**Hand-over after the visit to the state survey office**

They buy for all the regional survey and dam inspection crews, by a four-year framework tender. They want 200 electric quadcopters a year to carry inspection and mapping cameras.

- **Camera:** 1.5 kg. It mounts on four M3 screws on a 45 mm square, with a flange up to 100 mm across, and takes 12 V from a three-pole M8 socket. It needs 250 mm clear between its mounting face and the ground. Rotor vibration must not blur the pictures.
- **Flight:** 45 minutes of hover with the camera, landing with a tenth of the charge left. Full thrust must be at least 1.7 times the flying weight, because dam faces are gusty.
- **Mass:** 10 kg at most, with battery and without camera.
- **Deck:** crews fly from a trailer deck. The turning blades must stay inside a 1.7 m square.
- **Transport:** it goes into existing van racks. No packed piece may be longer than 800 mm, and the body has a bay 650 wide, 550 deep and 600 high. Packing, rigging and battery changes are done without tools, with the propellers left on.
- **Mixed crews:** aircraft and spares are pooled. Any spare must fit any aircraft, and nobody may be able to rig one so that it cannot be steered.
- **Landing:** level touchdowns at 0.7 m/s with the camera on, without damage.
- **Weather:** light rain. They ask for no IP class.
- **Safety:** someone standing at the aircraft must be able to cut all power, whatever the electronics are doing, with the hand above the blades.

The tender is scored on price and on spares. We need to build it for about €6,000 without the camera, with no more than €50,000 of tooling in the first year. How it is made, and by whom, is open.

# The design

**What 45 minutes asks for**

I set a mass goal of 7.5 kg, but a first tally with an aluminium structure comes nearer 8.6 kg. I size for the heavier figure. With the camera that is 10.1 kg, or 99 N, so each rotor hovers at 24.8 N.

A 28 inch propeller sweeps 0.397 m². The ideal hover power is 4 × 24.8 N × 5.05 m/s = 501 W. I allow 800 W from the battery, which assumes 63 % efficiency overall. A six-cell pack of 22.2 V and 30 Ah holds 666 Wh, and nine tenths of that lasts 45 minutes at 800 W.

Power rises as the propeller shrinks. A 26 inch one would need about 860 W and give 42 minutes. A 32 inch one fits the deck, but at 813 mm it breaks the packed length. I take 28 inches, the smallest that reaches the time.

Rotor axes 550 mm from the centre stand 778 mm apart along each side, which leaves about 68 mm between blade tips. The discs span 1,488 mm.

**Rotors under the arms**

The camera already forces tall legs, so the propellers can hang below the arms and still turn 335 mm above the ground. Their wake then misses the arms. Rotors on top would be safer in long grass, but would blow onto the tubes.

Each motor drives its propeller directly. At 150 rpm per volt it gives 0.064 N m per ampere, so 24 A makes the 1.5 N m needed at 2,800 rpm and 48 N. Hover needs about 1.5 × 24.8 / 48 = 0.78 N m, against 1 N m rated. A gear stage would add wear and gain nothing.

I buy stator and magnet ring as a frameless set and make carrier, bell and shaft. Two 6801 bearings sit in the carrier with a spacer between their inner rings. Thrust runs from the bell's boss into the lower bearing, then through carrier, motor plate and clamps to the tube.

Propellers are handed, and on plain bells either hand would bolt to any motor. Two 3 mm pins therefore stand in each bell, opposite each other for balance, and only a propeller of the right hand has holes to match. Between the two hands the pins are turned by 20°, or 4.3 mm, so they meet the solid hub of a wrong propeller. Its screws reach 20 - 9 - 2.3 = 8.7 mm beyond washer and hub. The pins stand out just as far, so the screws find no thread. This costs a second kind of bell and two more holes in each propeller.

**Arms that come off and cannot be mixed up**

Folding arms would keep four 710 mm propellers on a body whose bay is 650 mm wide. They would have to come off each time. Plug-in arms pack separately: with the blades turned along the arm, each is 710 mm long. A damaged arm is also swapped whole.

A 45 mm spigot enters a socket in the hull, and a captive M45 × 1.5 collar draws its flange home in five turns. The joint carries 48 N × 273 mm = 13.1 N m. A key pin keeps the motor upright. A second pin stands 120° from the key on clockwise arms and 150° on anticlockwise ones, so an arm enters only the two sockets of its own rotation. Dowels clock the bonded joints of tubes, sleeve, socket and inserts, which lets pooled arms stand true on any aircraft.

Two power and six signal contacts mate after the pins have entered. One O-ring seals the spigot; another brakes the collar.

The arm tube is 28.575 × 0.9 mm. Where it leaves the sleeve it sees 48 N × 186 mm over 525 mm³, or 17 MPa. Stiffness, not strength, sets its diameter.

**A frame of sheet and tube**

A carbon shell would be lighter, but it needs moulds and hand lay-up. The mass limit leaves room for aluminium, and the price aim decides for it. Two laser-cut 6061 plates, 1.52 mm thick and 47 mm apart, hold four 41.275 mm root tubes in clamps. Four bent 5052 walls box in the battery and tie the plates together as shear webs. Foam lines the bay.

**Skins without injection moulds**

Moulds for three shells of this size would use up the tooling sum for 200 sets a year. The hull is therefore 1.5 mm ABS, vacuum formed, routed and painted. Forming wants leaning faces and round edges, so the facets lean 10° or more and the shells part at the arm plane.

Flat pieces are laser cut, joint and motor pieces turned, and pod covers spun. The canopy's catch, the lamp lenses and the antenna bracket are printed.

**Legs and camera**

Two arches of 19.05 × 1.6 mm tube, each bent in one piece, carry two skids. Four separate legs would need more joints at the hull. The camera's face is 292 mm above the ground.

The camera plate hangs on four silicone balls of 2.8 N/mm. With about 1.6 kg on them it bounces at √(11,200 / 1.6) / 2π = 13 Hz, while the rotors hover at 31 to 34 turns a second. Four sleeved screws catch the plate 3.7 mm below its unloaded height in a landing, or if a ball tears. The flight controller has softer balls of its own.

**Leads and stopping**

The distribution board hangs under the lower plate. Each arm has its own 40 A fuse for a draw of 25 A at most. These fuses and the board's converters aren't drawn yet, and must find room on it. The leads lie in three loose turns inside the arm, so the speed controller can be lifted out of the pod and unplugged.

A latching red switch opens the pack's own on/off loop and takes every rail away without the flight controller. It stands on the tail, 95 mm above the blades.

**Building and servicing**

Saddles, walls and posts go on the lower plate, followed by root tubes and upper plate. The boards go in from below, then lower shell, legs and upper shell. The belly stays open until their leads are plugged in. The camera plate, finished arms, battery, canopy and propellers follow.

For a battery change, two captive thumb screws free the canopy's tail and its nose unhooks. The pack has two straps, a handle and an anti-spark plug.

**Check against the brief**

- **Camera mount:** met. The M8 socket lies 62 mm behind the centre, clear of the flange.
- **Camera supply:** voltage and socket are as asked; enough power isn't shown. The 12 V converter gives 2.5 A, or 30 W. The two light strips take 3 W of it, and the camera shares the rest with the eyes. The buyer must still give the camera's draw, and the eyes' has to be worked out.
- **Ground clearance, 250 mm:** met, 292 mm.
- **Blur:** to be tested.
- **Hover, 45 minutes:** to be tested. The sum comes out at 45 with no margin, so the structure must first shed weight.
- **Thrust, 1.7 times weight:** 192 / 99 = 1.9 on paper; the 48 N per rotor is to be tested.
- **Mass, 10 kg:** met at the estimated 8.6 kg; my own 7.5 kg goal is missed.
- **Deck, 1.7 m:** met, 1.49 m.
- **Packing:** met. The longest piece is 710 mm, and the body is about 550 × 450 × 500 mm.
- **No tools:** met for arms, canopy and battery.
- **Pooled spares, no wrong rigging:** met for arms, though a rear arm used in front lacks its light strip. Met for propellers of the wrong hand, by the pins in the bells. Not met for a clockwise propeller put on upside down: its pin holes lie midway between the screws and match either way up, and with its camber reversed it would lift too little to hold the aircraft level. Before release, the clockwise pins and their holes must be turned 10° towards the place of the anticlockwise ones. Upside down they then miss by 20°, or 4.3 mm, and the two hands still differ by 10°, or 2.2 mm, against 0.2 mm of play in the holes. Bells are not issued as loose spares: the workshop changes them, and must check their hand against the arm. Not met for speed controllers either: all four motors are wired alike, so only a setting decides the direction, and a wrongly set spare turns its rotor backwards. The motor plugs of one hand must swap two phases instead, with all controllers set alike.
- **Landing, 0.7 m/s:** to be tested. The aircraft brings ½ × 10.1 × 0.7² = 2.5 J; I estimate that the arches store about 10 J before they yield. The camera plate is closer, at an estimated 190 MPa, and would yield near 1 m/s.
- **Light rain:** to be tested. Arm joints and most hull seams are sealed, but the shells' seam beside each arm root and the pod lids still need gaskets, and the belly and pods are open below for cooling.
- **Stop:** not met. It works if the flight controller hangs, but the pack's own output switch is electronic too, and how it fails is to be tested. The hand still reaches in over the rear discs. Before release, a hand-worked switch must break the battery lead itself, at the 150 A that the pack's fuse carries, from the top of the hull and high enough to keep hand and forearm well clear of the blades. Its weight has to be saved elsewhere, as the hover sum has no margin. Which switch it is, where it stands above a bay that the battery fills, and how its leads run still have to be worked out; the model doesn't have it.
- **Cost and tooling:** not costed. Quotes have to be added up against €6,000 an aircraft and €50,000 of tooling. Formed ABS, laser-cut aluminium and bent tube serve them.

Weak spots that stay open: I estimate that the frame twists at 25 Hz, which the rotors pass on running up, and that the arms bend from 44 Hz, which a full-thrust burst can reach. A larger arm tube must lift the 44 Hz clear of the 47 turns a second at full thrust, and run-up tests must show that the frame bears its twisting. A landing on one foot may bend a leg. The blades are low over rough ground. For both, the buyer must be asked where crews land away from the trailer.

design.py (build123d, millimetres) builds the pieces and their assembly, and ends with product, the parts list, where each made piece names the folder of its shop programs. Its other words: bodies: what moves as one, the first standing still; joins: how the copies of a body hold; joints: a tree, each at 0 in the pose drawn; after: joints that move first; holds_by: the pair that keeps a setting, or hand, or load; flexible: thin and springy; cables: drawn only; order: each copy with the way it comes from, and how far; show: about six seconds of the product at work; comes_out: pulls right out; carries: the load of its use; yearly: how many are made in a year; spec: the ratings, loads, sizes and flows of such a product; drives: what moves each axis; tools: tool points with their payload; balances: it walks, flies, swims or balances. Part 1 of 3:

FILE: design.py
"""Electric X quadcopter, 1,100 mm wheelbase, with its rotors under plug-in arms. The beak points to -y; left is +x."""

import functools
import math

from build123d import *


UP = (Align.CENTER, Align.CENTER, Align.MIN)
DOWN = (Align.CENTER, Align.CENTER, Align.MAX)
CLEAR = {3: 3.4, 4: 4.5}  # clearance holes
PITCH = {3: 0.5, 4: 0.7}

# ---- Layout
ARM_Z = 395  # the plane of the arms; heights in hull and pods count from it
ROTOR_R = 550
# Name, direction of the arm, direction of the blades, sense of rotation from above
ARMS = [("front left", 315, 49, -1), ("rear left", 45, 51, 1), ("rear right", 135, 63, -1), ("front right", 225, 137, 1)]

# ---- Frame: two plates with the root tubes clamped between them
PLATE_T = 1.52
ROOT_D, ROOT_WALL, ROOT_START = 41.275, 0.9, 90
CLAMP_GAP = 0.3  # each half stops so far short of the tube's axis
CLAMP_T, CAP_HOLE = 6.35, 3.2
ROOT_CLAMP = dict(bore=ROOT_D, high=23.5, half=28.5, bolts=25)
ROOT_EAR_Z, ROOT_CAP_HALF, ROOT_CAP_TAPS = 17, 22, 17  # the cap is drawn down by its ears, and the upper plate is screwed to its back
ROOT_CLAMPS_AT = (98, 126)
FRAME_IN = ROOT_CLAMP["high"]
FRAME_OUT = FRAME_IN + PLATE_T
LOBE_END, LOBE_HALF = 131, 30
PLATE_NOSE, PLATE_TAIL, PLATE_END_HALF = -128, 147, 60
PLATE_CORNER = 5
CLINCH_HOLE, CLINCH_D, CLINCH_H, CLINCH_SHANK = 4.2, 6.3, 1.5, 0.9
STANDOFF_L = 8
DOWEL_D, DOWEL_L, DOWEL_SEAT, DOWEL_HOLE, KEYWAY = 3, 6, 2.97, 3.03, 3.1
POST_L, POST_D, SPACER_HOLE = 55, 8, 8.5  # from the lower plate to the belly; spacers carry the landing gear's screws through the shell
HEX_POST_L, HEX_POST_AF = 40, 5.5
DECK_POSTS = [(x, y) for x in (64, -64) for y in (-40, 40)]
RAIL_X, RAIL_POSTS_Y = 72, 14
PAYLOAD_POSTS = [(x, y) for x in (RAIL_X, -RAIL_X) for y in (-RAIL_POSTS_Y, RAIL_POSTS_Y)]
ARM_GROMMET_R = 82
SIDE_GROMMETS = [(100, -12), (-100, -12)]
GROMMETS, GROMMET_T = {6: (4, 9), 14: (10, 18), 18: (14, 21)}, 1.5  # hole: bore and flange
COAX_GROMMET, LEAD_GROMMET, POWER_GROMMET = GROMMETS  # each passes the plug or lug of its lead
LOWER_WINDOWS = [(0, -36, 34, 44), (0, 50, 56, 72), (0, -88, 44, 40), (97, 18, 20, 30), (78, 0, 12, 14)]  # x, y, width, length; mirrored
UPPER_WINDOWS = [(101, 22, 14, 36), (101, -36, 14, 20)]

# ---- Hull: flat facets and a faintly ridged dome round a core, with all edges rounded
SHELL, HULL_EDGE, FORMED_PLAY = 1.5, 12, 0.1  # a formed skin, painted, stands so much over its size
UPPER_RIM, LOWER_RIM = 0.15, -0.5  # the shells stop short of each other by what their trimming strays
BELT = [(0, -191), (109, -101), (148, 33), (136, 78), (72, 152), (-72, 152)]  # the core's corners at the arm plane, from the beak round the left side
LEAN_UP = [19, 20, 17, 12, 15]  # cheek, side, hip, quarter and tail
LEAN_DOWN = [10, 18, 27, 18, 16]
CHIN = ((0, -197), (55, -171), -30)
BELLY_Z = -(FRAME_OUT + POST_L + SHELL)
DOME_R, DOME_AT, DOME_TOP = 500, (25, 8), 95.5
SPINE_R, SPINE_ROUND, SPINE_Y, SPINE_TOP, SPINE_FRONT, SPINE_BACK = 480, 20, 3, 98.5, 19, 12  # the last two are angles from its top
FLARE_MOUTH, FLARE_R, FLARE_TURN, FLARE_LIP, FLARE_DEEP = 22.85, 30, 45, 2, 54  # the blend into each arm root
FLARE_ENDS = [175, 190, 190, 175]
TAPE_T, ROOT_GASKET_W, LAP_FOOT, LAP_TOP, LAP_CLEAR = 1, 5, -7, 4, 2  # foam under each stub, and a rubber strip behind the shells' seam
SEAM_Z, SEAM_Y, SEAM_R = 51, -116, 520  # the canopy's edge: level at the sides, an arc in plan across the forehead
CANOPY_LIFT, GASKET_T, GASKET_W, GASKET_IN = 1.4, 2, 5, 0.5  # the canopy lies over the shell, on foam tape; the hook and the screws' ferrules set the squeeze
DECK, DECK_Y, DECK_SLOPE = (194, 108), 4, 30  # a flat recess under the canopy
DECK_Z = FRAME_OUT + HEX_POST_L + SHELL
HATCH_W, HATCH_FROM, HATCH_TO, HATCH_CORNERS = 108, -109, 142, (45, 16)
HOOK_SCREWS, KEEPER_SCREWS, TAPPING_HOLE, CATCH_PILOT, CATCH_PILOT_L = (-83, -99), (-121, -139), 2.4, 1.9, 6  # four screws along the spine carry the canopy's catch
CATCH_W, CATCH_PLAY, CATCH_Z, CATCH_RAMP = 12, 0.5, 65, 30  # the hook's toe wedges back under the keeper's bar
HOOK_FRONT, HOOK_LEG, HOOK_TOE, HOOK_TOE_T, HOOK_BACK, HOOK_PAD_Z = -103, 3.5, 3.3, 3, -78, 80
KEEPER_FRONT, KEEPER_SLOT, KEEPER_BAR, KEEPER_H = -145, -110, 4, 8
CANOPY_PIVOT_Z, CANOPY_TILT = 25, 5  # lifted so far at the tail, the canopy comes off its keeper
CANOPY_SCREW_X, CANOPY_SCREW_Z = 30, 59.5  # two captive thumb screws in the tail
FERRULE_D, FERRULE_HEAD, FERRULE_H, FERRULE_LIP, KNOB_D, KNOB_H, KNOB_NECK, KNOB_THREAD = 6, 8, 3, 0.8, 10, 4, 2.2, (-3.2, -8)
BUTTON_X, BUTTON_Z = 52, 36  # arming button and stop switch stand high on the tail, 95 above the blades
BUTTON_HOLE, BUTTON_TRAVEL, SWITCH_PANEL, SWITCH_SEAL_T, SWITCH_LUGS = 12.2, 1.5, 2, 0.6, 2.5  # the panel counts with its squeezed seal
SERVICE_OPENING, SERVICE_COVER, SERVICE_Y, SERVICE_CORNER = (96, 156), (120, 164), 8, 8  # power board and flight controller come out through the belly
SERVICE_SCREWS = [(x, SERVICE_Y + y) for x in (54, -54) for y in (-66, 66)]
VENT_L, VENT_W = 30, 4
VENTS = [(x, y) for x in (-16, -8, 0, 8, 16) for y in (-50, 24)]  # they also drain the hull
PAYLOAD_LEAD_AT, COAX_BELLY_AT = (0, 62), (-25, 125)

# ---- Eyes, in the cheek's plane: along the belt from the beak, and up
EYE = [(20, 1.5), (97, 19), (120, 47), (59, 33), (39, 23)]  # inner tip, lower corner, outer tip, and two points of the brow's arc
EYE_CORNER, EYE_PLAY = 0.9, 0.15
EYE_FLANGE, EYE_FLANGE_T, EYE_BOSS_D, EYE_BOSS_H, EYE_PILOT = 2, 1.2, 5.5, 6, 1.9
EYE_TOP, EYE_FOOT = 49, 1
LAMP_AT, LAMP_ANGLE, LAMP_L, LAMP_W, LAMP_T, LAMP_HOLES, LAMP_HOLE = (68, 24), 20, 54, 14, 1.6, 23, 2.4
LAMP_PLUG_X = 11

# ---- Arm joint, along the arm from the face where the arm seats
JOINT_R = 277
THREAD_D, THREAD_P, THREAD_L = 45, 1.5, 12
SOCKET_L, SOCKET_SHANK, SOCKET_BORE, SOCKET_LIP, SOCKET_LIP_L = 59, 39.3, 36, 33, 2
MOUTH_D, MOUTH_L, STEP_D, STEP_L = 38, 10, 37.95, 9  # the wider mouth lets the seal pass the key slot untouched
KEY_Z, KEY_SLOT, KEY_SLOT_L, KEY_TOP = -6.5, 3.1, 9, 21  # the key enters before the contacts do
CODE_ANGLE, CODE_SLOT = {-1: 120, 1: 150}, 3.6  # a second pin, so far round from the key, fits only the sockets of the arm's own sense of rotation
# Dowels from below clock each bonded joint while it cures: their place along the arm, and the radius of their outer end
SOCKET_PIN, PLUG_PIN, TUBE_PIN = (-52, 20.6), (-41, 17.7), (62, 18.2)
SPIGOT_D, SPIGOT_L, SPIGOT_BORE = 35.95, 45, 32
SEAL_BORE, SEAL_CORD, SEAL_Z, SEAL_GROOVE_D, SEAL_GROOVE_W = 33, 1.5, -36, 33.7, 2.15
FLANGE_D, FLANGE_T = 43.2, 4
BRAKE_BORE, BRAKE_GROOVE_D, BRAKE_GROOVE_W = 38, 38.4, 2.5  # an O-ring under the collar's lip keeps it from shaking loose
SLEEVE_D, TAPER_FROM, SLEEVE_END, SLEEVE_TIP = 40.5, 49, 87, 30.5
RECESS_D, RECESS_FROM, RECESS_TO = 38, 9, 50
TUBE_D, TUBE_WALL, TUBE_SEAT, TUBE_FROM, TUBE_STOP, TUBE_STOP_L = 28.575, 0.9, 28.7, 55, 27, 2
COLLAR_D, COLLAR_FROM, COLLAR_TO, COLLAR_MOUTH, COLLAR_LIP = 50.5, -23, 7, 46, 40.8
COLLAR_TURNS, COLLAR_RELIEF, COLLAR_RELIEF_W = 5, 45.6, 3
INSERT_L, INSERT_RIM, CONTACT_L = 10, 1, 7  # arm connector
CONTACT_FLOAT, CONTACT_LEAD = 0.3, 0.4  # the sprung sockets float in their cavities, behind a funnel
CONTACTS = [(4.5, -4, 4), (-4.5, -4, 4), *[(side * x, y, 1.2) for side in (1, -1) for x, y in ((9, 2), (6, 6), (9.5, 6))], (0, 10, 3)]  # across, up, diameter; the last is the key
LEAD_IN, EDGE = 0.6, 0.3

# ---- Pod, about the rotor's axis, with x pointing outward
POD_R, POD_BELT_Z, POD_BULGE, POD_CORNER, POD_FOOT, POD_WALL = 53, -3, 65, 5, -27, 0.76
POD_CLAMP = dict(bore=TUBE_D, high=17.5, half=21.5, bolts=18)
POD_CLAMPS_AT, TUBE_END = (-30, -12.5), -9
MOUNT_T, MOUNT_D = 2.28, 92
MOUNT_TOP = -POD_CLAMP["high"]
MOUNT_Z = MOUNT_TOP - MOUNT_T
MOUNT_VENTS, MOUNT_VENT_R, MOUNT_VENT_W = [(-32, 64), (110, 18), (172, 16), (232, 18)], 35, 12  # start and sweep
POD_TOP = MOUNT_TOP + HEX_POST_L + POD_WALL
POD_OPENING, POD_LUG, POD_ARM_HOLE = 81, 12, 29.2
LID_D, LID_T, LID_SCREWS = 88, 1.5, [(0, 40), (0, -40)]
STRIP_W, STRIP_T, STRIP_SWEEP, STRIP_Z, STRIP_HOLE, STRIP_HOLE_Z = 10, 1.8, 156, -1, 3, 2
BOOT_D, BOOT_TIP, BOOT_FROM, BOOT_R, BOOT_GRIP = 37, 31, -57, 7, 27.1
ESC, ESC_X, ESC_EARS, ESC_EAR_T = (26, 48, 13), 17, 28, 2
ESC_Z = MOUNT_Z + STANDOFF_L
MR60, MR60_PITCH, MR60_AT = (20, 8.2), 6, (-2, 12.5)  # the motor's plug, on top of the speed controller
ESC_PORT_Y, ESC_PORT_Z, ACCESS_HOLE = -10, -2, 8  # the inner motor screw is reached through the tube

# ---- Motor: a frameless 8108 set in the maker's carrier and bell
STATOR_D, STATOR_BORE, STACK_TOP, STACK_L, SLOTS, END_TURNS = 81, 56, -26, 8, 36, 2
WINDING_IN, WINDING_OUT, TOOTH_W = 62, 78, 2.2
BELL_D, RING_BORE, RING_TOP, AIR_GAP, MAGNETS, MAGNET_W, MAGNET_L = 88, 85.6, -24.5, 0.4, 42, 5, 10
BOND = 0.05  # play of a bonded seat
BEARING_BORE, BEARING_D, BEARING_W, BEARING_RING, BEARING_SEAT = 12, 21, 5, 14.9, 20.99  # 6801: the outer rings are a light press, the shaft slides in the inner ones
BEARING_SPACER = (12.1, 14.5)
CARRIER_TOP, CARRIER_FOOT, CARRIER_D, CARRIER_PILOT, CARRIER_BOSS, CARRIER_WAIST = -17.8, -36.5, 60, 26, 27, 19
WINDOW_IN, WINDOW_OUT, SPOKE_W, WINDOW_CORNER = 14.5, 26, 8, 3
MOTOR_PCD, MOTOR_TAP, MOTOR_DRILL = 40, 9.5, 12.5  # motor base face: 4 x M4 on 40
BELL_TOP, BELL_SHOULDER, BELL_FOOT, BELL_BOSS, BELL_NECK, PROP_SEAT = -37.5, -40, -41, 15, 32, -55
BELL_VENTS, BELL_VENT_IN, BELL_VENT_OUT, BELL_SPOKE = 6, 20, 39.5, 6
SHAFT_TOP, SHAFT_BORE, SHAFT_SEAT, SHAFT_PRESS, SHAFT_END = -15.2, 7, 11.99, 12.04, -62
HEAD_D, HEAD_T, HEAD_RECESS, HEAD_RECESS_T = 15, 2.3, 16, 2.5
SHIM_D, SHIM_T, CLIP_D, CLIP_T, CLIP_GAP, CLIP_GROOVE, CLIP_SLOT = 15, 0.5, 14.2, 1, 2.5, 11.4, 1.1  # a snap ring without lugs, SW 12, runs well clear of the pod's saddle
PROP_PCD, PROP_BORE, PROP_PILOT, PROP_TAP, PROP_DRILL = 23, 10, 9.95, 10, 13  # propeller face: 4 x M3 on 23, pilot 10
PROP_PIN_PCD, PROP_PIN_L, PROP_PIN_OUT, PROP_PIN_SEAT = 25, 14, 8.7, 6  # two pins in each bell stand out as far as the propeller's screws reach
PROP_CODE = {-1: 90, 1: 70}  # the pins' angle keeps out a propeller of the wrong hand
PROP_HUB_D, PROP_HUB_T, WASHER_D = 44, 9, 34
# Blade sections: radius, leading and trailing edge in plan, their heights, thickness, and how slender the tail is
BLADE = [(14, 15, -15, 0, 0, 8, 0.5), (38, 15, -15, 0, 0, 8, 0.5), (62, 17, -17.5, 1, -3.5, 7.8, 0.6), (86, 19, -26, 2, -11, 7, 0.8),
         (112, 21, -35, 2.5, -16, 6.4, 1), (142, 23, -38.5, 2.5, -16, 5.8, 1), (185, 25, -34.5, 2, -12, 5, 1), (240, 26, -24.5, 2, -7, 4, 1),
         (295, 26, -13, 1.5, -3.7, 3, 1), (328, 25, -6.5, 1, -2.6, 2.3, 1), (346, 20.5, -3, 0.6, -1.8, 1.8, 1), (355, 11, -1, 0, -1.2, 1.2, 1)]

# ---- Landing gear
ARCH_D, ARCH_WALL, ARCH_Y, ARCH_FLAT = 19.05, 1.6, 108, 63
ARCH_BENDS, ARCH_SHIN = [(66, 180), (20, 380)], 54.8  # angle and radius from the crown down; the straight to the skid's axis
ARCH_CLAMP = dict(bore=ARCH_D, high=13, half=17.5, bolts=13.5)
SADDLE_X, SADDLE_T, SADDLE_ROWS, STRAP_R, EAR_Z = 51, 15.88, 4, 13, 8  # the posts' screws stand in the outer row, the cap's in the inner
ARCH_Z = ARM_Z + BELLY_Z - ARCH_CLAMP["high"]
GEAR_POSTS = [(x, y + side * ARCH_CLAMP["bolts"]) for y in (-ARCH_Y, ARCH_Y) for x in (SADDLE_X + SADDLE_ROWS, -SADDLE_X - SADDLE_ROWS) for side in (-1, 1)]
COAX_HOLE, COAX_EXIT = 4, 33  # the exit lies so far above the skid; in the front arch both holes stay open, and drain it
TEE_D, TEE_TOP, TEE_FLOOR, TEE_FOOT, TEE_ROUND, TEE_SOCKET, TEE_BORE = 22, 21, 7, -9, 6, 19.2, 11.2
SKID_D, SKID_WALL, SKID_L = 11.112, 1.2, 432
CAP_L, CAP_DEEP, CAP_BORE, CAP_D = 41, 33, 10.7, 22
CAP = [(8.5, 0), (10.5, 3), (11, 9), (11, 17), (9.5, 18.5), (9.5, 20.5), (11, 22), (11, 28), (9.5, 30), (9.5, 34)]  # radius and length, up to the nose
BRACKET_FROM, BRACKET_WALL, BRACKET_BORE, BRACKET_TAB, SMA_OUT, SMA_D, SMA_HOLE = 11, 2, 22.3, 2, 19, 6.35, 6.5
SMA_Z = (BRACKET_FROM + TEE_TOP) / 2

# ---- Battery, boards and payload face
BATTERY, BATTERY_Y, BATTERY_EDGE, PAD_T, WELL_PLAY = (84, 200, 80), 8, 4, 2, 1
HANDLE, HANDLE_T = (80, 16, 28), 5  # the pack's carrying handle stands across it, between the straps
BATTERY_TOP = -FRAME_IN + PAD_T + BATTERY[2]
# Four walls, lined with foam, box the battery in; screwed to both plates, they are also the frame's shear webs
WELL, WELL_CORNER = [size + 2 * (WELL_PLAY + PAD_T) for size in BATTERY[:2]], 8
WALL_T, WALL_R, WALL_FLANGE, WALL_SCREW, WALL_HOLE, WALL_HOLE_PITCH = 1.21, 1.5, 14, 9, 24, 38
WALL_HIGH = FRAME_IN - WALL_R - WALL_T  # half the web, up to where the flanges begin to bend
SIDE_WALL = dict(long=WELL[1] - 1, flanges=[(-BATTERY_Y, 90)], screws=[y - BATTERY_Y for y in (-38, 0, 38)], holes=5)  # a flange: its middle and its length
END_WALL = dict(long=WELL[0], flanges=[(-36, 16), (36, 16)], screws=[-36, 36], holes=2)
STRAPS_Y, STRAP_W, STRAP_T, STRAP_SLOT = (-28, 28), 20, 1, 2.2
MAIN_Y, MAIN_BODY, MAIN_SCREWS, MAIN_FLANGE_T, MAIN_REACH, MAIN_PLUG, MAIN_PITCH = 131, (35, 16), 22.5, 3, 11, 18, 19
BOARD, BOARD_Y, BOARD_T, BOARD_CORNER, BOARD_HOLE = (90, 84), 42, 1.6, 4, 3.2
BOARD_HOLES = [(x, y) for x in (39, -39) for y in (-36, 36)]
BOARD_Z = -FRAME_IN - STANDOFF_L
# The board hangs with its parts downward: places on it as x, y and turn
ARM_OUTLETS = [(-30, -12, 180), (-30, 14, 90), (30, 14, 270), (30, -12, 180)]
LAMP_OUTLETS = [(-26, -36, 0), (26, -36, 0), (-14, -24, 0), (14, -24, 0), (0, -24, 0)]  # strips, eyes, payload
AVIONICS_OUTLET, TERMINALS = (0, -35, 0), [(-9, 33), (9, 33)]  # battery plus and minus
TERMINAL, TERMINAL_PITCH, TERMINAL_HOLE = (10, 10, 6), 4.435, 1.85
LUG_D, LUG_T, LUG_BARREL, LUG_NECK, LUG_L = 9, 1.2, 6, 8, 18
XT60, XT60_PITCH, XT60_PLUG, XT60_DEEP, XT60_HOLE = (15.6, 8.2, 15), 7.2, 8, 7, 4.5
XH_PITCH, XH_H, XH_PLUG, PLUG_GRIP = 2.5, 7, 2.8, 0.04
FC, FC_Y, FC_PLATE, FC_DAMPERS = (44, 54, 16), -37, (68, 62), [(x, y) for x in (28, -28) for y in (-25, 25)]
PAYLOAD_T = 2.28  # the payload's plate and rails
# Hollow silicone balls, buttoned into two plates. The controller sways at 20 Hz up and down and 7 sideways, the rated payload at 13 and 6; the rotors hover at about 32
FC_DAMPER = dict(d=16, high=14.5, wall=0.6, bore=3.5, neck=5.5, head=8.5, lip=1.5, sheet=PLATE_T)
PAYLOAD_DAMPER = dict(d=20, high=17, wall=1.5, bore=5, neck=8, head=12, lip=2, sheet=PAYLOAD_T)
FC_PLATE_Z = -FRAME_OUT - FC_DAMPER["high"] - PLATE_T
FC_PORT, FC_ROWS, FC_PORTS = 3, (-5.5, -12.5), ((-16, -6), (12, 20))
PAYLOAD_PLATE, PAYLOAD_SQUARE, PAYLOAD_TAB = (166, 88), 45, 22  # payload face: 4 x M3 on a 45 square; the socket's tab lies clear of a flange 100 across
PAYLOAD_WINDOWS = [(52, 0, 20, 30)]
RAIL, RAIL_BALLS_Y, BALL_ROOM = (20, 86), 34, 15
PAYLOAD_BALLS = [(x, y) for x in (RAIL_X, -RAIL_X) for y in (-RAIL_BALLS_Y, RAIL_BALLS_Y)]
KEEP_L, KEEP_HOLE, KEEP_WASHER, KEEP_WASHER_T = 23, 13, 16, 1.2  # the rails' screws run on through the plate without touching it, and catch it in a landing or if a ball tears
RAIL_Z = BELLY_Z - PAYLOAD_T
PAYLOAD_Z = RAIL_Z - PAYLOAD_DAMPER["high"] - PAYLOAD_T
PAYLOAD_SOCKET_D, PAYLOAD_SOCKET_L = 8, 7
RADIO, RECEIVER, MODULE_AT, MODULE_PORT_Z = (30, 52, 13), (30, 40, 11), (73, -8), 8
AERIAL, AERIAL_SHARE, AERIAL_Z, AERIAL_TURN = (45, 7, 0.8), 0.6, -50, 45  # the receiver's two aerials stick crosswise in the flanks, below the metal
GNSS_D, GNSS_H, GNSS_AT, DECK_GROMMET = 40, 12, (75, 12), (76, -21)


def polar(radius, angle):
    return radius * math.cos(math.radians(angle)), radius * math.sin(math.radians(angle))


def turned(x, y, angle):
    return tuple(Vector(x, y).rotate(Axis.Z, angle))[:2]


def both_sides(rows):
    return [(side * row[0], *row[1:]) for row in rows for side in ((1, -1) if row[0] else (1,))]


def revolved(profile):
    """A turned solid from its corners, each as diameter and z."""
    with BuildPart() as part:
        with BuildSketch(Plane.XZ) as section:
            with BuildLine():
                Polyline([(d / 2, z) for d, z in profile], close=True)
            make_face()
        revolve(axis=Axis.Z)
    return part.part


ROOT_BOLTS, UPPER_SCREWS = [[turned(r, side * y, arm[1]) for arm in ARMS for r in ROOT_CLAMPS_AT for side in (-1, 1)] for y in (ROOT_CLAMP["bolts"], ROOT_CAP_TAPS)]
POD_BOLTS = [(x, side * POD_CLAMP["bolts"]) for x in POD_CLAMPS_AT for side in (-1, 1)]
MOTOR_BOLTS = [polar(MOTOR_PCD / 2, a) for a in (0, 90, 180, 270)]
PROP_BOLTS = [polar(PROP_PCD / 2, a) for a in (45, 135, 225, 315)]
PROP_PINS = {sense: [polar(PROP_PIN_PCD / 2, a), polar(PROP_PIN_PCD / 2, a + 180)] for sense, a in PROP_CODE.items()}
ESC_BOLTS = [(ESC_X, ESC_EARS), (ESC_X, -ESC_EARS)]
MAIN_BOLTS = [(MAIN_SCREWS, MAIN_Y), (-MAIN_SCREWS, MAIN_Y)]
BOARD_STANDOFFS = [(x, BOARD_Y + y) for x, y in BOARD_HOLES]
FC_BALLS = [(x, FC_Y + y) for x, y in FC_DAMPERS]
PAYLOAD_BOLTS = [polar(PAYLOAD_SQUARE / math.sqrt(2), a) for a in (45, 135, 225, 315)]
SIDE_WALLS = [Pos(side * WELL[0] / 2, BATTERY_Y) * Rot(0, 90 - 90 * side, 0) for side in (1, -1)]  # x points away from the battery
END_WALLS = [Pos(0, BATTERY_Y + end * WELL[1] / 2) * Rot(0, 0, 90 * end) for end in (-1, 1)]
WALL_BOLTS = [tuple((wall * Pos(WALL_SCREW, y)).position)[:2] for walls, sizes in ((SIDE_WALLS, SIDE_WALL), (END_WALLS, END_WALL)) for wall in walls for y in sizes["screws"]]
ARM_GROMMETS = [polar(ARM_GROMMET_R, arm[1]) for arm in ARMS]
STUBS = [Rot(0, 0, arm[1]) * Pos(end, 0, 0) for arm, end in zip(ARMS, FLARE_ENDS)]


# ======== Hull

def facet(start, end, lean):
    """The core's face through a belt edge; it leans inward above the belt, or below it if lean is negative."""
    along = Vector(end) - Vector(start)
    outward = Vector(along.Y, -along.X).normalized()
    return Plane(start, x_dir=along, z_dir=outward + Vector(0, 0, math.tan(math.radians(lean))))


def on_facet(number, lean, share, z):
    """A place on the skin, at a share of the belt edge and at height z, with its z axis pointing out."""
    face = facet(BELT[number], BELT[number + 1], lean).offset(HULL_EDGE)
    along = share * (Vector(BELT[number + 1]) - Vector(BELT[number])).length
    return face.shift_origin(face.from_local_coords((along, (z - face.origin.Z) / face.y_dir.Z)))


def mirrored(plane):
    flip = lambda v: Vector(-v.X, v.Y, v.Z)
    return Plane(flip(plane.origin), x_dir=-flip(plane.x_dir), z_dir=flip(plane.z_dir))


def on_tail(x, z):
    return on_facet(4, LEAN_UP[4], 0.5 - x / (2 * BELT[4][0]), z)


def on_spine(y):
    """A place on the ridge of the back, with its z axis pointing out."""
    normal = Vector(0, y - SPINE_Y, math.sqrt(SPINE_R ** 2 - (y - SPINE_Y) ** 2)) / SPINE_R
    return Plane(Vector(0, SPINE_Y, SPINE_TOP - SPINE_R) + normal * SPINE_R, x_dir=(-1, 0, 0), z_dir=normal)


LEFT_CHEEK = facet(BELT[0], BELT[1], LEAN_UP[0]).offset(HULL_EDGE)
CHEEKS = {1: LEFT_CHEEK, -1: mirrored(LEFT_CHEEK)}
CANOPY_SEATS, BUTTON_SEATS = [[on_tail(side * x, z) for side in (1, -1)] for x, z in ((CANOPY_SCREW_X, CANOPY_SCREW_Z), (BUTTON_X, BUTTON_Z))]
HOOK_SEATS, KEEPER_SEATS = [on_spine(y).offset(CANOPY_LIFT + SHELL) for y in HOOK_SCREWS], [on_spine(y) for y in KEEPER_SCREWS]
LEFT_FLANK = on_facet(1, -LEAN_DOWN[1], AERIAL_SHARE, AERIAL_Z).offset(-SHELL)
FLANKS = [LEFT_FLANK, mirrored(LEFT_FLANK)]


@functools.cache
def hull_core():
    facets = [(a, b, lean) for a, b, up, down in zip(BELT, BELT[1:], LEAN_UP, LEAN_DOWN) for lean in (up, -down)] + [CHIN]
    with BuildPart() as core:
        with Locations((0, 0, BELLY_Z + HULL_EDGE)):
            Box(400, 500, 250, align=UP)
        for a, b, lean in facets:
            split(bisect_by=facet(a, b, lean), keep=Keep.BOTTOM)
            if a[0] != -b[0]:
                split(bisect_by=facet((-b[0], b[1]), (-a[0], a[1]), lean), keep=Keep.BOTTOM)
        for side in (1, -1):
            with Locations((side * DOME_AT[0], DOME_AT[1], DOME_TOP - DOME_R)):
                Sphere(DOME_R - HULL_EDGE, rotation=(90, 0, 0), mode=Mode.INTERSECT)
    return core.part


def spine(inset):
    """The ridge along the back: a round bar bent over the dome, with a ball at each end."""
    axis = Axis((0, SPINE_Y, SPINE_TOP - SPINE_R), (1, 0, 0))
    top = Pos(0, SPINE_Y, SPINE_TOP - SPINE_ROUND)
    with BuildPart() as part:
        with BuildSketch(Plane(top.position, x_dir=(0, 0, -1), z_dir=(0, 1, 0))) as section:
            Circle(SPINE_ROUND - inset)
        revolve(section.sketch.rotate(axis, -SPINE_BACK), axis, SPINE_FRONT + SPINE_BACK)
        for angle in (SPINE_FRONT, -SPINE_BACK):
            ball = Solid.make_sphere(SPINE_ROUND - inset, Plane(top.position, x_dir=(0, 0, -1), z_dir=(0, -angle, 0)), 0, 90)
            add(ball.rotate(axis, angle))
    return part.part


@functools.cache
def skin(inset):
    """The hull with its spine, so far inside its outer face."""
    with BuildPart() as part:
        add(hull_core())
        offset(amount=HULL_EDGE - inset, kind=Kind.ARC)
        add(spine(inset))
    return part.part


def flare(inset, longer):
    """The trumpet in which the hull runs out on an arm root; its mouth is at x = 0."""
    with BuildPart() as part:
        with BuildSketch():
            with BuildLine():
                arc = CenterArc((-FLARE_LIP, FLARE_MOUTH + FLARE_R), FLARE_R + inset, -90, -FLARE_TURN)
                base = arc @ 1 + (arc % 1) * ((FLARE_DEEP + (arc @ 1).X) / -(arc % 1).X)
                Polyline(arc @ 1, base, (-FLARE_DEEP, 0), (longer, 0), (longer, FLARE_MOUTH - inset), arc @ 0)
            make_face()
        revolve(axis=Axis.X)
    return part.part


@functools.cache
def hull(inset, longer=0):
    with BuildPart() as part:
        add(skin(inset))
        with Locations(STUBS):
            add(flare(inset, longer))
    return part.part


def canopy_zone(grow):
    """All that lies above and behind the canopy's seam."""
    with BuildPart() as zone:
        with Locations((0, SEAM_Y + SEAM_R, SEAM_Z - grow)):
            Cylinder(SEAM_R + grow, 80, align=UP)
    return zone.part


@functools.cache
def decked_hull(inset, longer=0):
    """The hull as the upper shell has it, with the deck sunk into its dome."""
    grow = 2 * inset * math.tan(math.radians(DECK_SLOPE / 2))
    with BuildPart() as part:
        add(hull(inset, longer))
        with BuildSketch(Plane((0, DECK_Y, DECK_Z - inset))):
            SlotOverall(DECK[0] + grow, DECK[1] + grow)
        extrude(amount=SPINE_TOP - DECK_Z + 3, taper=DECK_SLOPE - 90, mode=Mode.SUBTRACT)
    return part.part


def eye_outline(side, grow=0):
    tip, corner, outer, brow, bend = [(side * u, v) for u, v in EYE]
    with BuildSketch() as eye:
        with BuildLine():
            Polyline(tip, corner, outer, brow)
            ThreePointArc(brow, bend, tip)
        make_face()
        fillet(eye.vertices(), EYE_CORNER)
        if grow:
            offset(amount=grow)
    return eye.sketch


def hatch_outline():
    with BuildSketch() as hatch:
        with Locations((0, HATCH_FROM)):
            Rectangle(HATCH_W, HATCH_TO - HATCH_FROM, align=(Align.CENTER, Align.MIN))
        fillet(hatch.vertices().group_by(Axis.Y)[0], HATCH_CORNERS[0])
        fillet(hatch.vertices().group_by(Axis.Y)[-1], HATCH_CORNERS[1])
    return hatch.sketch


def make_upper_shell():
    with BuildPart() as shell:
        add(decked_hull(0))
        add(decked_hull(SHELL, 2), mode=Mode.SUBTRACT)
        split(bisect_by=Plane.XY.offset(UPPER_RIM), keep=Keep.TOP)
        with BuildSketch(Plane.XY.offset(SPINE_TOP + 1)):
            add(hatch_outline())
            with Locations(DECK_POSTS):
                Circle(CLEAR[3] / 2)
            with Locations(DECK_GROMMET):
                Circle(LEAD_GROMMET / 2)
        extrude(amount=SEAM_Z - SPINE_TOP, mode=Mode.SUBTRACT)
        for side, cheek in CHEEKS.items():
            extrude(cheek.offset(1) * eye_outline(side), SHELL + 2, dir=-cheek.z_dir, mode=Mode.SUBTRACT)
        for d, seats in ((CLEAR[3], CANOPY_SEATS), (BUTTON_HOLE, BUTTON_SEATS), (TAPPING_HOLE, KEEPER_SEATS)):
            with Locations(seats):
                Cylinder(d / 2, 6, mode=Mode.SUBTRACT)
    return shell.part


def make_lower_shell():
    with BuildPart() as shell:
        add(hull(0))
        add(hull(SHELL, 2), mode=Mode.SUBTRACT)
        split(bisect_by=Plane.XY.offset(LOWER_RIM), keep=Keep.BOTTOM)
        with BuildSketch(Plane.XY.offset(BELLY_Z - 1)):
            for d, places in ((SPACER_HOLE, GEAR_POSTS), (CLEAR[4], PAYLOAD_POSTS), (BALL_ROOM, PAYLOAD_BALLS), (CLEAR[3], SERVICE_SCREWS), (COAX_GROMMET, [COAX_BELLY_AT])):
                with Locations(places):
                    Circle(d / 2)
            with Locations((0, SERVICE_Y)):
                RectangleRounded(*SERVICE_OPENING, SERVICE_CORNER)
        extrude(amount=SHELL + 2, mode=Mode.SUBTRACT)
    return shell.part


def make_belly_cover():
    with BuildPart() as cover:
        with BuildSketch():
            with Locations((0, SERVICE_Y)):
                RectangleRounded(*SERVICE_COVER, SERVICE_CORNER)
            for d, places in ((CLEAR[3], SERVICE_SCREWS), (LEAD_GROMMET, [PAYLOAD_LEAD_AT])):
                with Locations(places):
                    Circle(d / 2, mode=Mode.SUBTRACT)
            with Locations(VENTS):
                SlotOverall(VENT_L, VENT_W, rotation=90, mode=Mode.SUBTRACT)
        extrude(amount=SHELL)
    return cover.part


def make_seam_strips():
    """Stuck inside the lower shell's rim, they stand up behind the seam from stub to stub: front, left, tail and right."""
    with BuildPart() as strips:
        with Locations((0, 0, LAP_FOOT)):
            Box(400, 500, LAP_TOP - LAP_FOOT, align=UP)
        add(skin(SHELL), mode=Mode.INTERSECT)
        add(skin(SHELL + TAPE_T), mode=Mode.SUBTRACT)
        with Locations(STUBS):
            add(flare(-LAP_CLEAR, 0), mode=Mode.SUBTRACT)
    return sorted(strips.solids(), key=lambda strip: (math.degrees(math.atan2(strip.center().Y, strip.center().X)) + 135) % 360)


def make_root_gasket():
    return revolved([(ROOT_D, 0), (ROOT_D + 2 * TAPE_T, 0), (ROOT_D + 2 * TAPE_T, -ROOT_GASKET_W), (ROOT_D, -ROOT_GASKET_W)])


def make_canopy():
    with BuildPart() as canopy:
        add(skin(-CANOPY_LIFT - SHELL))
        add(canopy_zone(0), mode=Mode.INTERSECT)
        add(skin(-CANOPY_LIFT), mode=Mode.SUBTRACT)
        for d, seats in ((FERRULE_D + 2 * BOND, CANOPY_SEATS), (TAPPING_HOLE, HOOK_SEATS)):
            with Locations(seats):
                Cylinder(d / 2, 8, mode=Mode.SUBTRACT)
    return canopy.part


def make_canopy_gasket():
    """Foam tape under the canopy's edge, drawn as thick as it is before the canopy squeezes it."""
    with BuildPart() as tape:
        add(skin(-GASKET_T))
        add(canopy_zone(-GASKET_IN), mode=Mode.INTERSECT)
        add(canopy_zone(-GASKET_IN - GASKET_W), mode=Mode.SUBTRACT)
        add(skin(0), mode=Mode.SUBTRACT)
    return tape.part


HOOK_HEEL = HOOK_FRONT + HOOK_LEG
HOOK_TIP = HOOK_HEEL + HOOK_TOE


def on_ramp(y):
    return y, CATCH_Z + (HOOK_TIP - y) * math.tan(math.radians(CATCH_RAMP))


def make_canopy_hook():
    foot = CATCH_Z - HOOK_TOE_T
    with BuildPart() as hook:
        with BuildSketch(Plane.YZ):
            Polygon((HOOK_FRONT, foot), (HOOK_TIP, foot), on_ramp(HOOK_TIP), on_ramp(HOOK_HEEL), (HOOK_HEEL, HOOK_PAD_Z - HOOK_LEG), (HOOK_HEEL + HOOK_LEG, HOOK_PAD_Z),
                    (HOOK_BACK, HOOK_PAD_Z + HOOK_LEG), (HOOK_BACK, SPINE_TOP), (HOOK_FRONT, SPINE_TOP), align=None)
        extrude(amount=CATCH_W / 2, both=True)
        add(spine(-CANOPY_LIFT), mode=Mode.INTERSECT)
        with Locations(HOOK_SEATS):
            Cylinder(CATCH_PILOT / 2, SHELL + CATCH_PILOT_L, align=DOWN, mode=Mode.SUBTRACT)
    return hook.part.fix()


def make_canopy_keeper():
    """A block under the forehead, with a loop that reaches back into the hatch."""
    bar, slot = HOOK_HEEL + CATCH_PLAY, CATCH_W + 2 * CATCH_PLAY
    with BuildPart() as keeper:
        with Locations((0, KEEPER_FRONT, CATCH_Z)):
            Box(CATCH_W, KEEPER_SLOT - KEEPER_FRONT, SPINE_TOP - CATCH_Z, align=(Align.CENTER, Align.MIN, Align.MIN))
        add(spine(SHELL), mode=Mode.INTERSECT)
        with BuildSketch(Plane.XY.offset(CATCH_Z)):
            with Locations((0, bar + KEEPER_BAR)):
                RectangleRounded(slot + 2 * KEEPER_BAR, bar - KEEPER_SLOT + 3 * KEEPER_BAR, KEEPER_BAR / 2, align=(Align.CENTER, Align.MAX))
        extrude(amount=KEEPER_H)
        with BuildSketch(Plane.YZ):
            Polygon((KEEPER_SLOT, CATCH_Z), on_ramp(HOOK_TIP), on_ramp(bar), (bar, CATCH_Z + KEEPER_H), (KEEPER_SLOT, CATCH_Z + KEEPER_H), align=None)
        extrude(amount=slot / 2, both=True, mode=Mode.SUBTRACT)
        with Locations(KEEPER_SEATS):
            Cylinder(CATCH_PILOT / 2, SHELL + CATCH_PILOT_L, align=DOWN, mode=Mode.SUBTRACT)
    return keeper.part.fix()


def make_canopy_ferrule():
    """It is bonded to the canopy at z = 0 and bears on the shell; its lip keeps the screw."""
    foot, lip = FORMED_PLAY - SHELL - CANOPY_LIFT, FERRULE_H - FERRULE_LIP
    return revolved([(CLEAR[3], foot), (FERRULE_D, foot), (FERRULE_D, BOND), (FERRULE_HEAD, BOND), (FERRULE_HEAD, FERRULE_H),
                     (KNOB_NECK + 0.2, FERRULE_H), (KNOB_NECK + 0.2, lip), (CLEAR[3], lip)])


def make_canopy_screw():
    (start, tip), top = KNOB_THREAD, FERRULE_H + KNOB_H
    with BuildPart() as screw:
        add(revolved([(0, tip), (3 - 2 * EDGE, tip), (3, tip + EDGE), (3, start), (KNOB_NECK, start), (KNOB_NECK, FERRULE_H), (KNOB_D, FERRULE_H),
                      (KNOB_D, top - LEAD_IN), (KNOB_D - 2 * LEAD_IN, top), (0, top)]))
        with BuildSketch(Plane.XY.offset(FERRULE_H)):
            with PolarLocations(KNOB_D / 2, 18):
                Circle(0.4)
        extrude(amount=KNOB_H, mode=Mode.SUBTRACT)
    return screw.part


def make_nut_plate():
    with BuildPart() as nut:
        with BuildSketch():
            SlotOverall(16, 7)
        extrude(amount=-1)
        Cylinder(2.8, 4, align=DOWN)
        Hole(3 / 2)
    return nut.part


def lamp_place(side):
    """The lamp board's underside, in the cheek's plane; its LEDs face the lens."""
    return Location((side * LAMP_AT[0], LAMP_AT[1], -SHELL - EYE_FLANGE_T - EYE_BOSS_H - LAMP_T), (0, 0, 90 + side * (LAMP_ANGLE - 90)))


def make_eye_lens(side=1):
    bosses = [lamp_place(1) * Pos(x, 0, LAMP_T) for x in (LAMP_HOLES, -LAMP_HOLES)]
    with BuildPart() as lens:
        extrude(Plane.XY.offset(-SHELL) * eye_outline(1, EYE_FLANGE), EYE_FLANGE_T, dir=(0, 0, -1))
        with Locations((LAMP_AT[0], EYE_FOOT, 0)):
            Box(140, EYE_TOP - EYE_FOOT, 10, align=(Align.CENTER, Align.MIN, Align.CENTER), mode=Mode.INTERSECT)
        extrude(eye_outline(1, -EYE_PLAY), SHELL, dir=(0, 0, -1))
        with Locations(bosses):
            Cylinder(EYE_BOSS_D / 2, EYE_BOSS_H, align=UP)
            Cylinder(EYE_PILOT / 2, EYE_BOSS_H, align=UP, mode=Mode.SUBTRACT)
        if side < 0:
            mirror(about=Plane.YZ, mode=Mode.REPLACE)
    return lens.part


def make_left_eye_lens():
    return make_eye_lens(1)


def make_right_eye_lens():
    return make_eye_lens(-1)


def make_lamp_board():
    with BuildPart() as board:
        with BuildSketch():
            RectangleRounded(LAMP_L, LAMP_W, 2)
            with Locations((LAMP_HOLES, 0), (-LAMP_HOLES, 0)):
                Circle(LAMP_HOLE / 2, mode=Mode.SUBTRACT)
        extrude(amount=LAMP_T)
    return board.part


# ======== Frame

def plate_outline(nose):
    """An octagon that reaches under the outer clamps, drawn out at the tail and, for the lower plate, at the nose."""
    side, end = turned(LOBE_END, -LOBE_HALF, 45), turned(LOBE_END, LOBE_HALF, 45)
    half = [*([(PLATE_END_HALF, nose)] if nose else []), (end[0], -end[1]), (side[0], -side[1]), side, end, (PLATE_END_HALF - 12, PLATE_TAIL)]
    with BuildSketch() as outline:
        Polygon(*half, *[(-x, y) for x, y in reversed(half)], align=None)
        fillet(outline.vertices(), PLATE_CORNER)
    return outline.sketch


def windows(rows):
    with BuildSketch() as cut:
        for x, y, wide, long in both_sides(rows):
            with Locations((x, y)):
                RectangleRounded(wide, long, PLATE_CORNER)
    return cut.sketch


def make_lower_plate():
    with BuildPart() as plate:
        with BuildSketch():
            add(plate_outline(PLATE_NOSE))
            add(windows(LOWER_WINDOWS), mode=Mode.SUBTRACT)
            for d, places in ((CLEAR[3], ROOT_BOLTS + WALL_BOLTS), (CLINCH_HOLE, BOARD_STANDOFFS), (FC_DAMPER["neck"], FC_BALLS), (CLEAR[4], GEAR_POSTS + PAYLOAD_POSTS),
                              (POWER_GROMMET, ARM_GROMMETS + [(0, MAIN_Y)]), (LEAD_GROMMET, SIDE_GROMMETS)):
                with Locations(places):
                    Circle(d / 2, mode=Mode.SUBTRACT)
            with Locations(both_sides([((BATTERY[0] + STRAP_T) / 2, y) for y in STRAPS_Y])):
                SlotOverall(STRAP_W + 3, STRAP_SLOT, rotation=90, mode=Mode.SUBTRACT)
        extrude(amount=PLATE_T)
    return plate.part


def make_upper_plate():
    with BuildPart() as plate:
        with BuildSketch():
            add(plate_outline(None))
            add(windows(UPPER_WINDOWS), mode=Mode.SUBTRACT)
            with Locations((0, BATTERY_Y)):
                RectangleRounded(*WELL, WELL_CORNER, mode=Mode.SUBTRACT)
            for d, places in ((CLEAR[3], UPPER_SCREWS + DECK_POSTS + WALL_BOLTS), (CLINCH_HOLE, MAIN_BOLTS), (LEAD_GROMMET, SIDE_GROMMETS)):
                with Locations(places):
                    Circle(d / 2, mode=Mode.SUBTRACT)
            with Locations((0, MAIN_Y)):
                RectangleRounded(MAIN_BODY[0] + 0.6, MAIN_BODY[1] + 0.6, 1, mode=Mode.SUBTRACT)
        extrude(amount=PLATE_T)
    return plate.part


def wall_web(long, holes, **_):
    with BuildSketch() as web:
        RectangleRounded(long, 2 * WALL_HIGH, 1)
        with GridLocations(WALL_HOLE_PITCH, 0, holes, 1):
            Circle(WALL_HOLE / 2, mode=Mode.SUBTRACT)
    return web.sketch


def make_wall(sizes):
    """The web faces the battery at x = 0; its flanges are bent away from it, and lie on the plates."""
    with BuildPart() as wall:
        with BuildSketch(Plane.YZ):
            add(wall_web(**sizes))
        extrude(amount=WALL_T)
        for middle, long in sizes["flanges"]:
            with BuildSketch(Plane.XZ.offset(-middle)):
                with Locations((WALL_FLANGE, 0)):
                    RectangleRounded(2 * WALL_FLANGE, 2 * FRAME_IN, WALL_R + WALL_T)
                    RectangleRounded(2 * (WALL_FLANGE - WALL_T), 2 * (FRAME_IN - WALL_T), WALL_R, mode=Mode.SUBTRACT)
                Rectangle(2 * WALL_FLANGE, 2 * FRAME_OUT, mode=Mode.INTERSECT)
                Rectangle(2 * WALL_FLANGE, 2 * WALL_HIGH, mode=Mode.SUBTRACT)
            extrude(amount=long / 2, both=True)
        with Locations([(WALL_SCREW, y) for y in sizes["screws"]]):
            Hole(CLINCH_HOLE / 2)
    return wall.part


def make_side_wall():
    return make_wall(SIDE_WALL)


def make_end_wall():
    return make_wall(END_WALL)


def make_liner(long):
    """Foam on a wall, up over the edge of the upper plate."""
    with BuildPart() as liner:
        with BuildSketch():
            with Locations((0, (FRAME_OUT - WALL_HIGH) / 2)):
                RectangleRounded(long - 2 * WELL_CORNER, FRAME_OUT + WALL_HIGH, 3)
        extrude(amount=PAD_T)
    return liner.part


def make_side_liner():
    return make_liner(WELL[1])


def make_end_liner():
    return make_liner(WELL[0])


def clamp_outline(bore, high, half, **_):
    with BuildSketch() as outline:
        with Locations((0, CLAMP_GAP)):
            Rectangle(2 * half, high - CLAMP_GAP, align=(Align.CENTER, Align.MIN))
        Circle(bore / 2, mode=Mode.SUBTRACT)
        chamfer(outline.vertices().group_by(Axis.Y)[0], 0.4)
    return outline.sketch


def root_cap_outline():
    with BuildSketch() as outline:
        add(clamp_outline(**ROOT_CLAMP))
        with Locations(both_sides([(ROOT_CAP_HALF + ROOT_CLAMP["half"] / 2, ROOT_EAR_Z)])):
            Rectangle(ROOT_CLAMP["half"], ROOT_CLAMP["high"], align=(Align.CENTER, Align.MIN), mode=Mode.SUBTRACT)
    return outline.sketch


def arch_cap_outline():
    with BuildSketch() as outline:
        Circle(STRAP_R)
        Rectangle(2 * ARCH_CLAMP["half"], 2 * EAR_Z)
        Circle(ARCH_D / 2, mode=Mode.SUBTRACT)
        split(bisect_by=Plane.ZX.offset(CLAMP_GAP))
    return outline.sketch


def make_clamp_half(outline, thick, rows, dowel=False):
    """A tube's saddle or cap: the tube lies along z, and the back faces +y. Each pair of holes has its x, z and diameter."""
    with BuildPart() as half:
        extrude(outline, thick / 2, both=True)
        for x, z, d in rows:
            with Locations(Plane.ZX):
                with Locations((z, x), (z, -x)):
                    Hole(d / 2)
        if dowel:
            with Locations(Plane.ZX):
                Hole(DOWEL_SEAT / 2)
    return half.part


def make_root_saddle():
    return make_clamp_half(clamp_outline(**ROOT_CLAMP), CLAMP_T, [(ROOT_CLAMP["bolts"], 0, 3)], dowel=True)


def make_root_cap():
    return make_clamp_half(root_cap_outline(), CLAMP_T, [(ROOT_CLAMP["bolts"], 0, CAP_HOLE), (ROOT_CAP_TAPS, 0, 3)])


def make_pod_saddle():
    return make_clamp_half(clamp_outline(**POD_CLAMP), CLAMP_T, [(POD_CLAMP["bolts"], 0, 3)])


def make_pod_cap():
    return make_clamp_half(clamp_outline(**POD_CLAMP), CLAMP_T, [(POD_CLAMP["bolts"], 0, CAP_HOLE)], dowel=True)


def make_arch_saddle():
    return make_clamp_half(clamp_outline(**ARCH_CLAMP), SADDLE_T, [(ARCH_CLAMP["bolts"], SADDLE_ROWS, CLEAR[4]), (ARCH_CLAMP["bolts"], -SADDLE_ROWS, 3)])


def make_arch_cap():
    return make_clamp_half(arch_cap_outline(), CLAMP_T, [(ARCH_CLAMP["bolts"], 0, CAP_HOLE)])


def radial(radius, angle, z):
    """A place on a round piece, so far round from its +y, with its z axis pointing out."""
    outward = Vector(polar(1, 90 + angle))
    return Plane(outward * radius + (0, 0, z), x_dir=(0, 0, 1), z_dir=outward)


def make_tube(d, wall, length, holes=()):
    """Each hole goes through one wall: its angle, z and diameter."""
    with BuildPart() as tube:
        with BuildSketch():
            Circle(d / 2)
            Circle(d / 2 - wall, mode=Mode.SUBTRACT)
        extrude(amount=length)
        for angle, z, bore in holes:
            with Locations(radial(d / 2, angle, z)):
                Hole(bore / 2, 4)
    return tube.part


TUBE_START = JOINT_R + TUBE_FROM
ROOT_L, TUBE_L = JOINT_R - THREAD_L - ROOT_START, ROTOR_R + TUBE_END - TUBE_START
ROOT_HOLES = [(0, r - ROOT_START, DOWEL_HOLE) for r in (ROOT_CLAMPS_AT[1], JOINT_R + SOCKET_PIN[0])]
TUBE_HOLES = [(180, TUBE_PIN[0] - TUBE_FROM, DOWEL_HOLE), (0, ROTOR_R + POD_CLAMPS_AT[0] - TUBE_START, DOWEL_HOLE),
              *[(angle, ROTOR_R - MOTOR_PCD / 2 - TUBE_START, ACCESS_HOLE) for angle in (0, 180)]]


def make_root_tube():
    return make_tube(ROOT_D, ROOT_WALL, ROOT_L, ROOT_HOLES)


def make_arm_tube():
    return make_tube(TUBE_D, TUBE_WALL, TUBE_L, TUBE_HOLES)


# ======== Arm joint

def make_arm_socket(sense=-1):
    lip = SOCKET_LIP_L - SOCKET_L
    with BuildPart() as socket:
        add(revolved([(SOCKET_LIP, -SOCKET_L), (SOCKET_SHANK - 2 * LEAD_IN, -SOCKET_L), (SOCKET_SHANK, LEAD_IN - SOCKET_L), (SOCKET_SHANK, -THREAD_L),
                      (THREAD_D - 2, -THREAD_L), (THREAD_D, 1 - THREAD_L), (THREAD_D, -1), (THREAD_D - 2, 0),
                      (MOUTH_D + 2 * EDGE, 0), (MOUTH_D, -EDGE), (MOUTH_D, -MOUTH_L), (SOCKET_BORE, -THREAD_L), (SOCKET_BORE, lip), (SOCKET_LIP, lip)]))
        for angle, wide in ((0, KEY_SLOT), (CODE_ANGLE[sense], CODE_SLOT)):
            with BuildSketch(radial(0, angle, 0)):
                SlotOverall(2 * KEY_SLOT_L, wide)
            extrude(amount=THREAD_D, mode=Mode.SUBTRACT)
        with Locations(radial(SOCKET_SHANK / 2, 180, SOCKET_PIN[0])):
            Hole(DOWEL_SEAT / 2, 4)
    return socket.part


def make_anticlockwise_socket():
    return make_arm_socket(1)


def sleeve_holes(sense):
    """The seats of key, code pin and the two clocking dowels."""
    return [radial(STEP_D / 2, 0, KEY_Z), radial(STEP_D / 2, CODE_ANGLE[sense], KEY_Z), radial(SPIGOT_D / 2, 180, PLUG_PIN[0]), radial(SLEEVE_D / 2, 180, TUBE_PIN[0])]

def make_arm_sleeve(sense=-1):
    seal_from, seal_to, stop = SEAL_Z - SEAL_GROOVE_W / 2, SEAL_Z + SEAL_GROOVE_W / 2, TUBE_FROM - TUBE_STOP_L
    with BuildPart() as sleeve:
        add(revolved([(SPIGOT_BORE + 2 * EDGE, -SPIGOT_L), (SPIGOT_D - 2 * LEAD_IN, -SPIGOT_L), (SPIGOT_D, 2 * LEAD_IN - SPIGOT_L),
                      (SPIGOT_D, seal_from), (SEAL_GROOVE_D, seal_from), (SEAL_GROOVE_D, seal_to), (SPIGOT_D, seal_to),
                      (SPIGOT_D, -STEP_L - 1), (STEP_D, -STEP_L), (STEP_D, 0), (FLANGE_D, 0), (FLANGE_D, FLANGE_T),
                      (BRAKE_GROOVE_D, FLANGE_T), (BRAKE_GROOVE_D, FLANGE_T + BRAKE_GROOVE_W), (SLEEVE_D, FLANGE_T + BRAKE_GROOVE_W), (SLEEVE_D, TAPER_FROM), (SLEEVE_TIP, SLEEVE_END),
                      (TUBE_SEAT + 2 * EDGE, SLEEVE_END), (TUBE_SEAT, SLEEVE_END - EDGE), (TUBE_SEAT, TUBE_FROM), (TUBE_STOP, TUBE_FROM), (TUBE_STOP, stop),
                      (SPIGOT_BORE, stop), (SPIGOT_BORE, RECESS_TO), (RECESS_D, RECESS_TO), (RECESS_D, RECESS_FROM), (SPIGOT_BORE, RECESS_FROM),
                      (SPIGOT_BORE, EDGE - SPIGOT_L)]))
        with Locations(sleeve_holes(sense)):
            Hole(DOWEL_SEAT / 2, 7)
    return sleeve.part


def make_anticlockwise_sleeve():
    return make_arm_sleeve(1)


COLLAR_THREAD = (-COLLAR_TURNS * THREAD_P, FLANGE_T - COLLAR_RELIEF_W)


def make_collar():
    start, end = COLLAR_THREAD
    return revolved([(COLLAR_MOUTH + 2 * EDGE, COLLAR_FROM), (COLLAR_D - 2 * LEAD_IN, COLLAR_FROM), (COLLAR_D, COLLAR_FROM + LEAD_IN),
                     (COLLAR_D, COLLAR_TO - LEAD_IN), (COLLAR_D - 2 * LEAD_IN, COLLAR_TO), (COLLAR_LIP + 2 * EDGE, COLLAR_TO), (COLLAR_LIP, COLLAR_TO - EDGE),
                     (COLLAR_LIP, FLANGE_T + EDGE), (COLLAR_LIP + 2 * EDGE, FLANGE_T), (COLLAR_RELIEF, FLANGE_T), (COLLAR_RELIEF, end), (THREAD_D, end), (THREAD_D, start),
                     (COLLAR_MOUTH, start - (COLLAR_MOUTH - THREAD_D) / 2), (COLLAR_MOUTH, COLLAR_FROM + EDGE)])


def keyway(pin):
    """The groove along an insert's underside that takes a clocking dowel."""
    with BuildPart() as groove:
        with Locations(radial(pin[1] - DOWEL_L - EDGE, 180, pin[0])):
            Box(2 * INSERT_L, KEYWAY, DOWEL_L, align=UP)
    return groove.part


def make_arm_receptacle():
    with BuildPart() as insert:
        with Locations((0, 0, SOCKET_LIP_L - SOCKET_L)):
            Cylinder(SOCKET_BORE / 2 - BOND, INSERT_L, align=UP)
        for x, y, d in CONTACTS:
            with Locations((x, y, SOCKET_LIP_L - SOCKET_L + INSERT_L)):
                CounterSinkHole(d / 2 + CONTACT_FLOAT, d / 2 + CONTACT_FLOAT + CONTACT_LEAD, CONTACT_L, 60)
        add(keyway(SOCKET_PIN), mode=Mode.SUBTRACT)
    return insert.part


def make_arm_plug():
    with BuildPart() as insert:
        with Locations((0, 0, -SPIGOT_L)):
            Cylinder(SPIGOT_BORE / 2 - BOND, INSERT_L, align=UP)
            Cylinder(SPIGOT_D / 2 - LEAD_IN, INSERT_RIM, align=DOWN)
        for x, y, d in CONTACTS:
            with Locations((x, y, -SPIGOT_L - INSERT_RIM)):
                Cylinder(d / 2, CONTACT_L, align=DOWN)
        chamfer(insert.edges().group_by(Axis.Z)[0], EDGE)
        add(keyway(PLUG_PIN), mode=Mode.SUBTRACT)
    return insert.part


def make_o_ring(bore):
    with BuildPart() as ring:
        Torus((bore + SEAL_CORD) / 2, SEAL_CORD / 2)
    return ring.part


# ======== Pod

def barrel(inset):
    """The pod's outside, or what lies so far inside it."""
    with BuildPart() as part:
        with BuildSketch(Plane.XZ) as section:
            with Locations((POD_R - POD_BULGE, POD_BELT_Z)):
                Circle(POD_BULGE - inset)
            with Locations((0, POD_FOOT)):
                Rectangle(2 * POD_R, POD_TOP - inset - POD_FOOT, align=(Align.MIN, Align.MIN), mode=Mode.INTERSECT)
            fillet(section.vertices().group_by(Axis.Y)[-1].sort_by(Axis.X)[-1], POD_CORNER - inset)
        revolve(axis=Axis.Z)
    return part.part


def pod_opening():
    with BuildSketch() as opening:
        Circle(POD_OPENING / 2)
        with Locations(LID_SCREWS):
            Circle(POD_LUG / 2, mode=Mode.SUBTRACT)
        fillet(opening.vertices().filter_by(lambda v: abs(v.Y) > POD_OPENING / 4), 2.5)
    return opening.sketch


def make_pod_cover():
    with BuildPart() as cover:
        add(barrel(0))
        add(barrel(POD_WALL), mode=Mode.SUBTRACT)
        extrude(Plane.XY.offset(POD_TOP) * pod_opening(), -2, mode=Mode.SUBTRACT)
        with Locations([(x, y, POD_TOP) for x, y in LID_SCREWS]):
            Hole(CLEAR[3] / 2, 2)
        with Locations(Plane.YZ.offset(-POD_R)):
            Hole(POD_ARM_HOLE / 2, 10)
        with Locations(Plane((POD_R, 0, STRIP_HOLE_Z), z_dir=(1, 0, 0))):
            Hole(STRIP_HOLE / 2, 3)
    return cover.part


def make_pod_lid():
    with BuildPart() as lid:
        with BuildSketch():
            Circle(LID_D / 2)
            with Locations(LID_SCREWS):
                Circle(CLEAR[3] / 2, mode=Mode.SUBTRACT)
        extrude(amount=LID_T)
    return lid.part


def make_pod_boot():
    """The rubber blend that seals the tube where it enters the pod."""
    with BuildPart() as boot:
        with BuildSketch():
            with BuildLine():
                arc = RadiusArc((BOOT_FROM, BOOT_TIP / 2), (BOOT_FROM + 5, BOOT_D / 2), -BOOT_R)
                Polyline(arc @ 1, (BOOT_FROM + 12, BOOT_D / 2 + 0.2), (BOOT_FROM + 12, BOOT_GRIP / 2), (BOOT_FROM, BOOT_GRIP / 2), arc @ 0)
            make_face()
        revolve(axis=Axis.X)
        add(barrel(0), mode=Mode.SUBTRACT)
    return boot.part


def make_light_strip():
    with BuildPart() as strip:
        with BuildSketch(Plane.XZ.rotated((0, 0, -STRIP_SWEEP / 2))):
            with Locations((POD_R - POD_BULGE, POD_BELT_Z)):
                Circle(POD_BULGE + STRIP_T)
                Circle(POD_BULGE, mode=Mode.SUBTRACT)
            with Locations((POD_R, STRIP_Z)):
                Rectangle(STRIP_W, STRIP_W, mode=Mode.INTERSECT)
        revolve(axis=Axis.Z, revolution_arc=STRIP_SWEEP)
    return strip.part


def make_motor_plate():
    with BuildPart() as plate:
        with BuildSketch():
            Circle(MOUNT_D / 2)
            for d, places in ((CARRIER_PILOT + 0.3, [(0, 0)]), (CLEAR[4], MOTOR_BOLTS), (CLINCH_HOLE, ESC_BOLTS), (CLEAR[3], POD_BOLTS + LID_SCREWS)):
                with Locations(places):
                    Circle(d / 2, mode=Mode.SUBTRACT)
            for start, sweep in MOUNT_VENTS:
                SlotArc(Edge.make_circle(MOUNT_VENT_R, start_angle=start, end_angle=start + sweep), MOUNT_VENT_W, mode=Mode.SUBTRACT)
        extrude(amount=MOUNT_T)
    return plate.part


ESC_SUPPLY = Plane((-ESC[0] / 2, 0, CONTACTS[0][1] - ESC_Z), x_dir=(0, 1, 0), z_dir=(-1, 0, 0))
ESC_OUTPUT = Plane((*MR60_AT, ESC[2]), x_dir=(0, 1, 0), z_dir=(0, 0, 1))
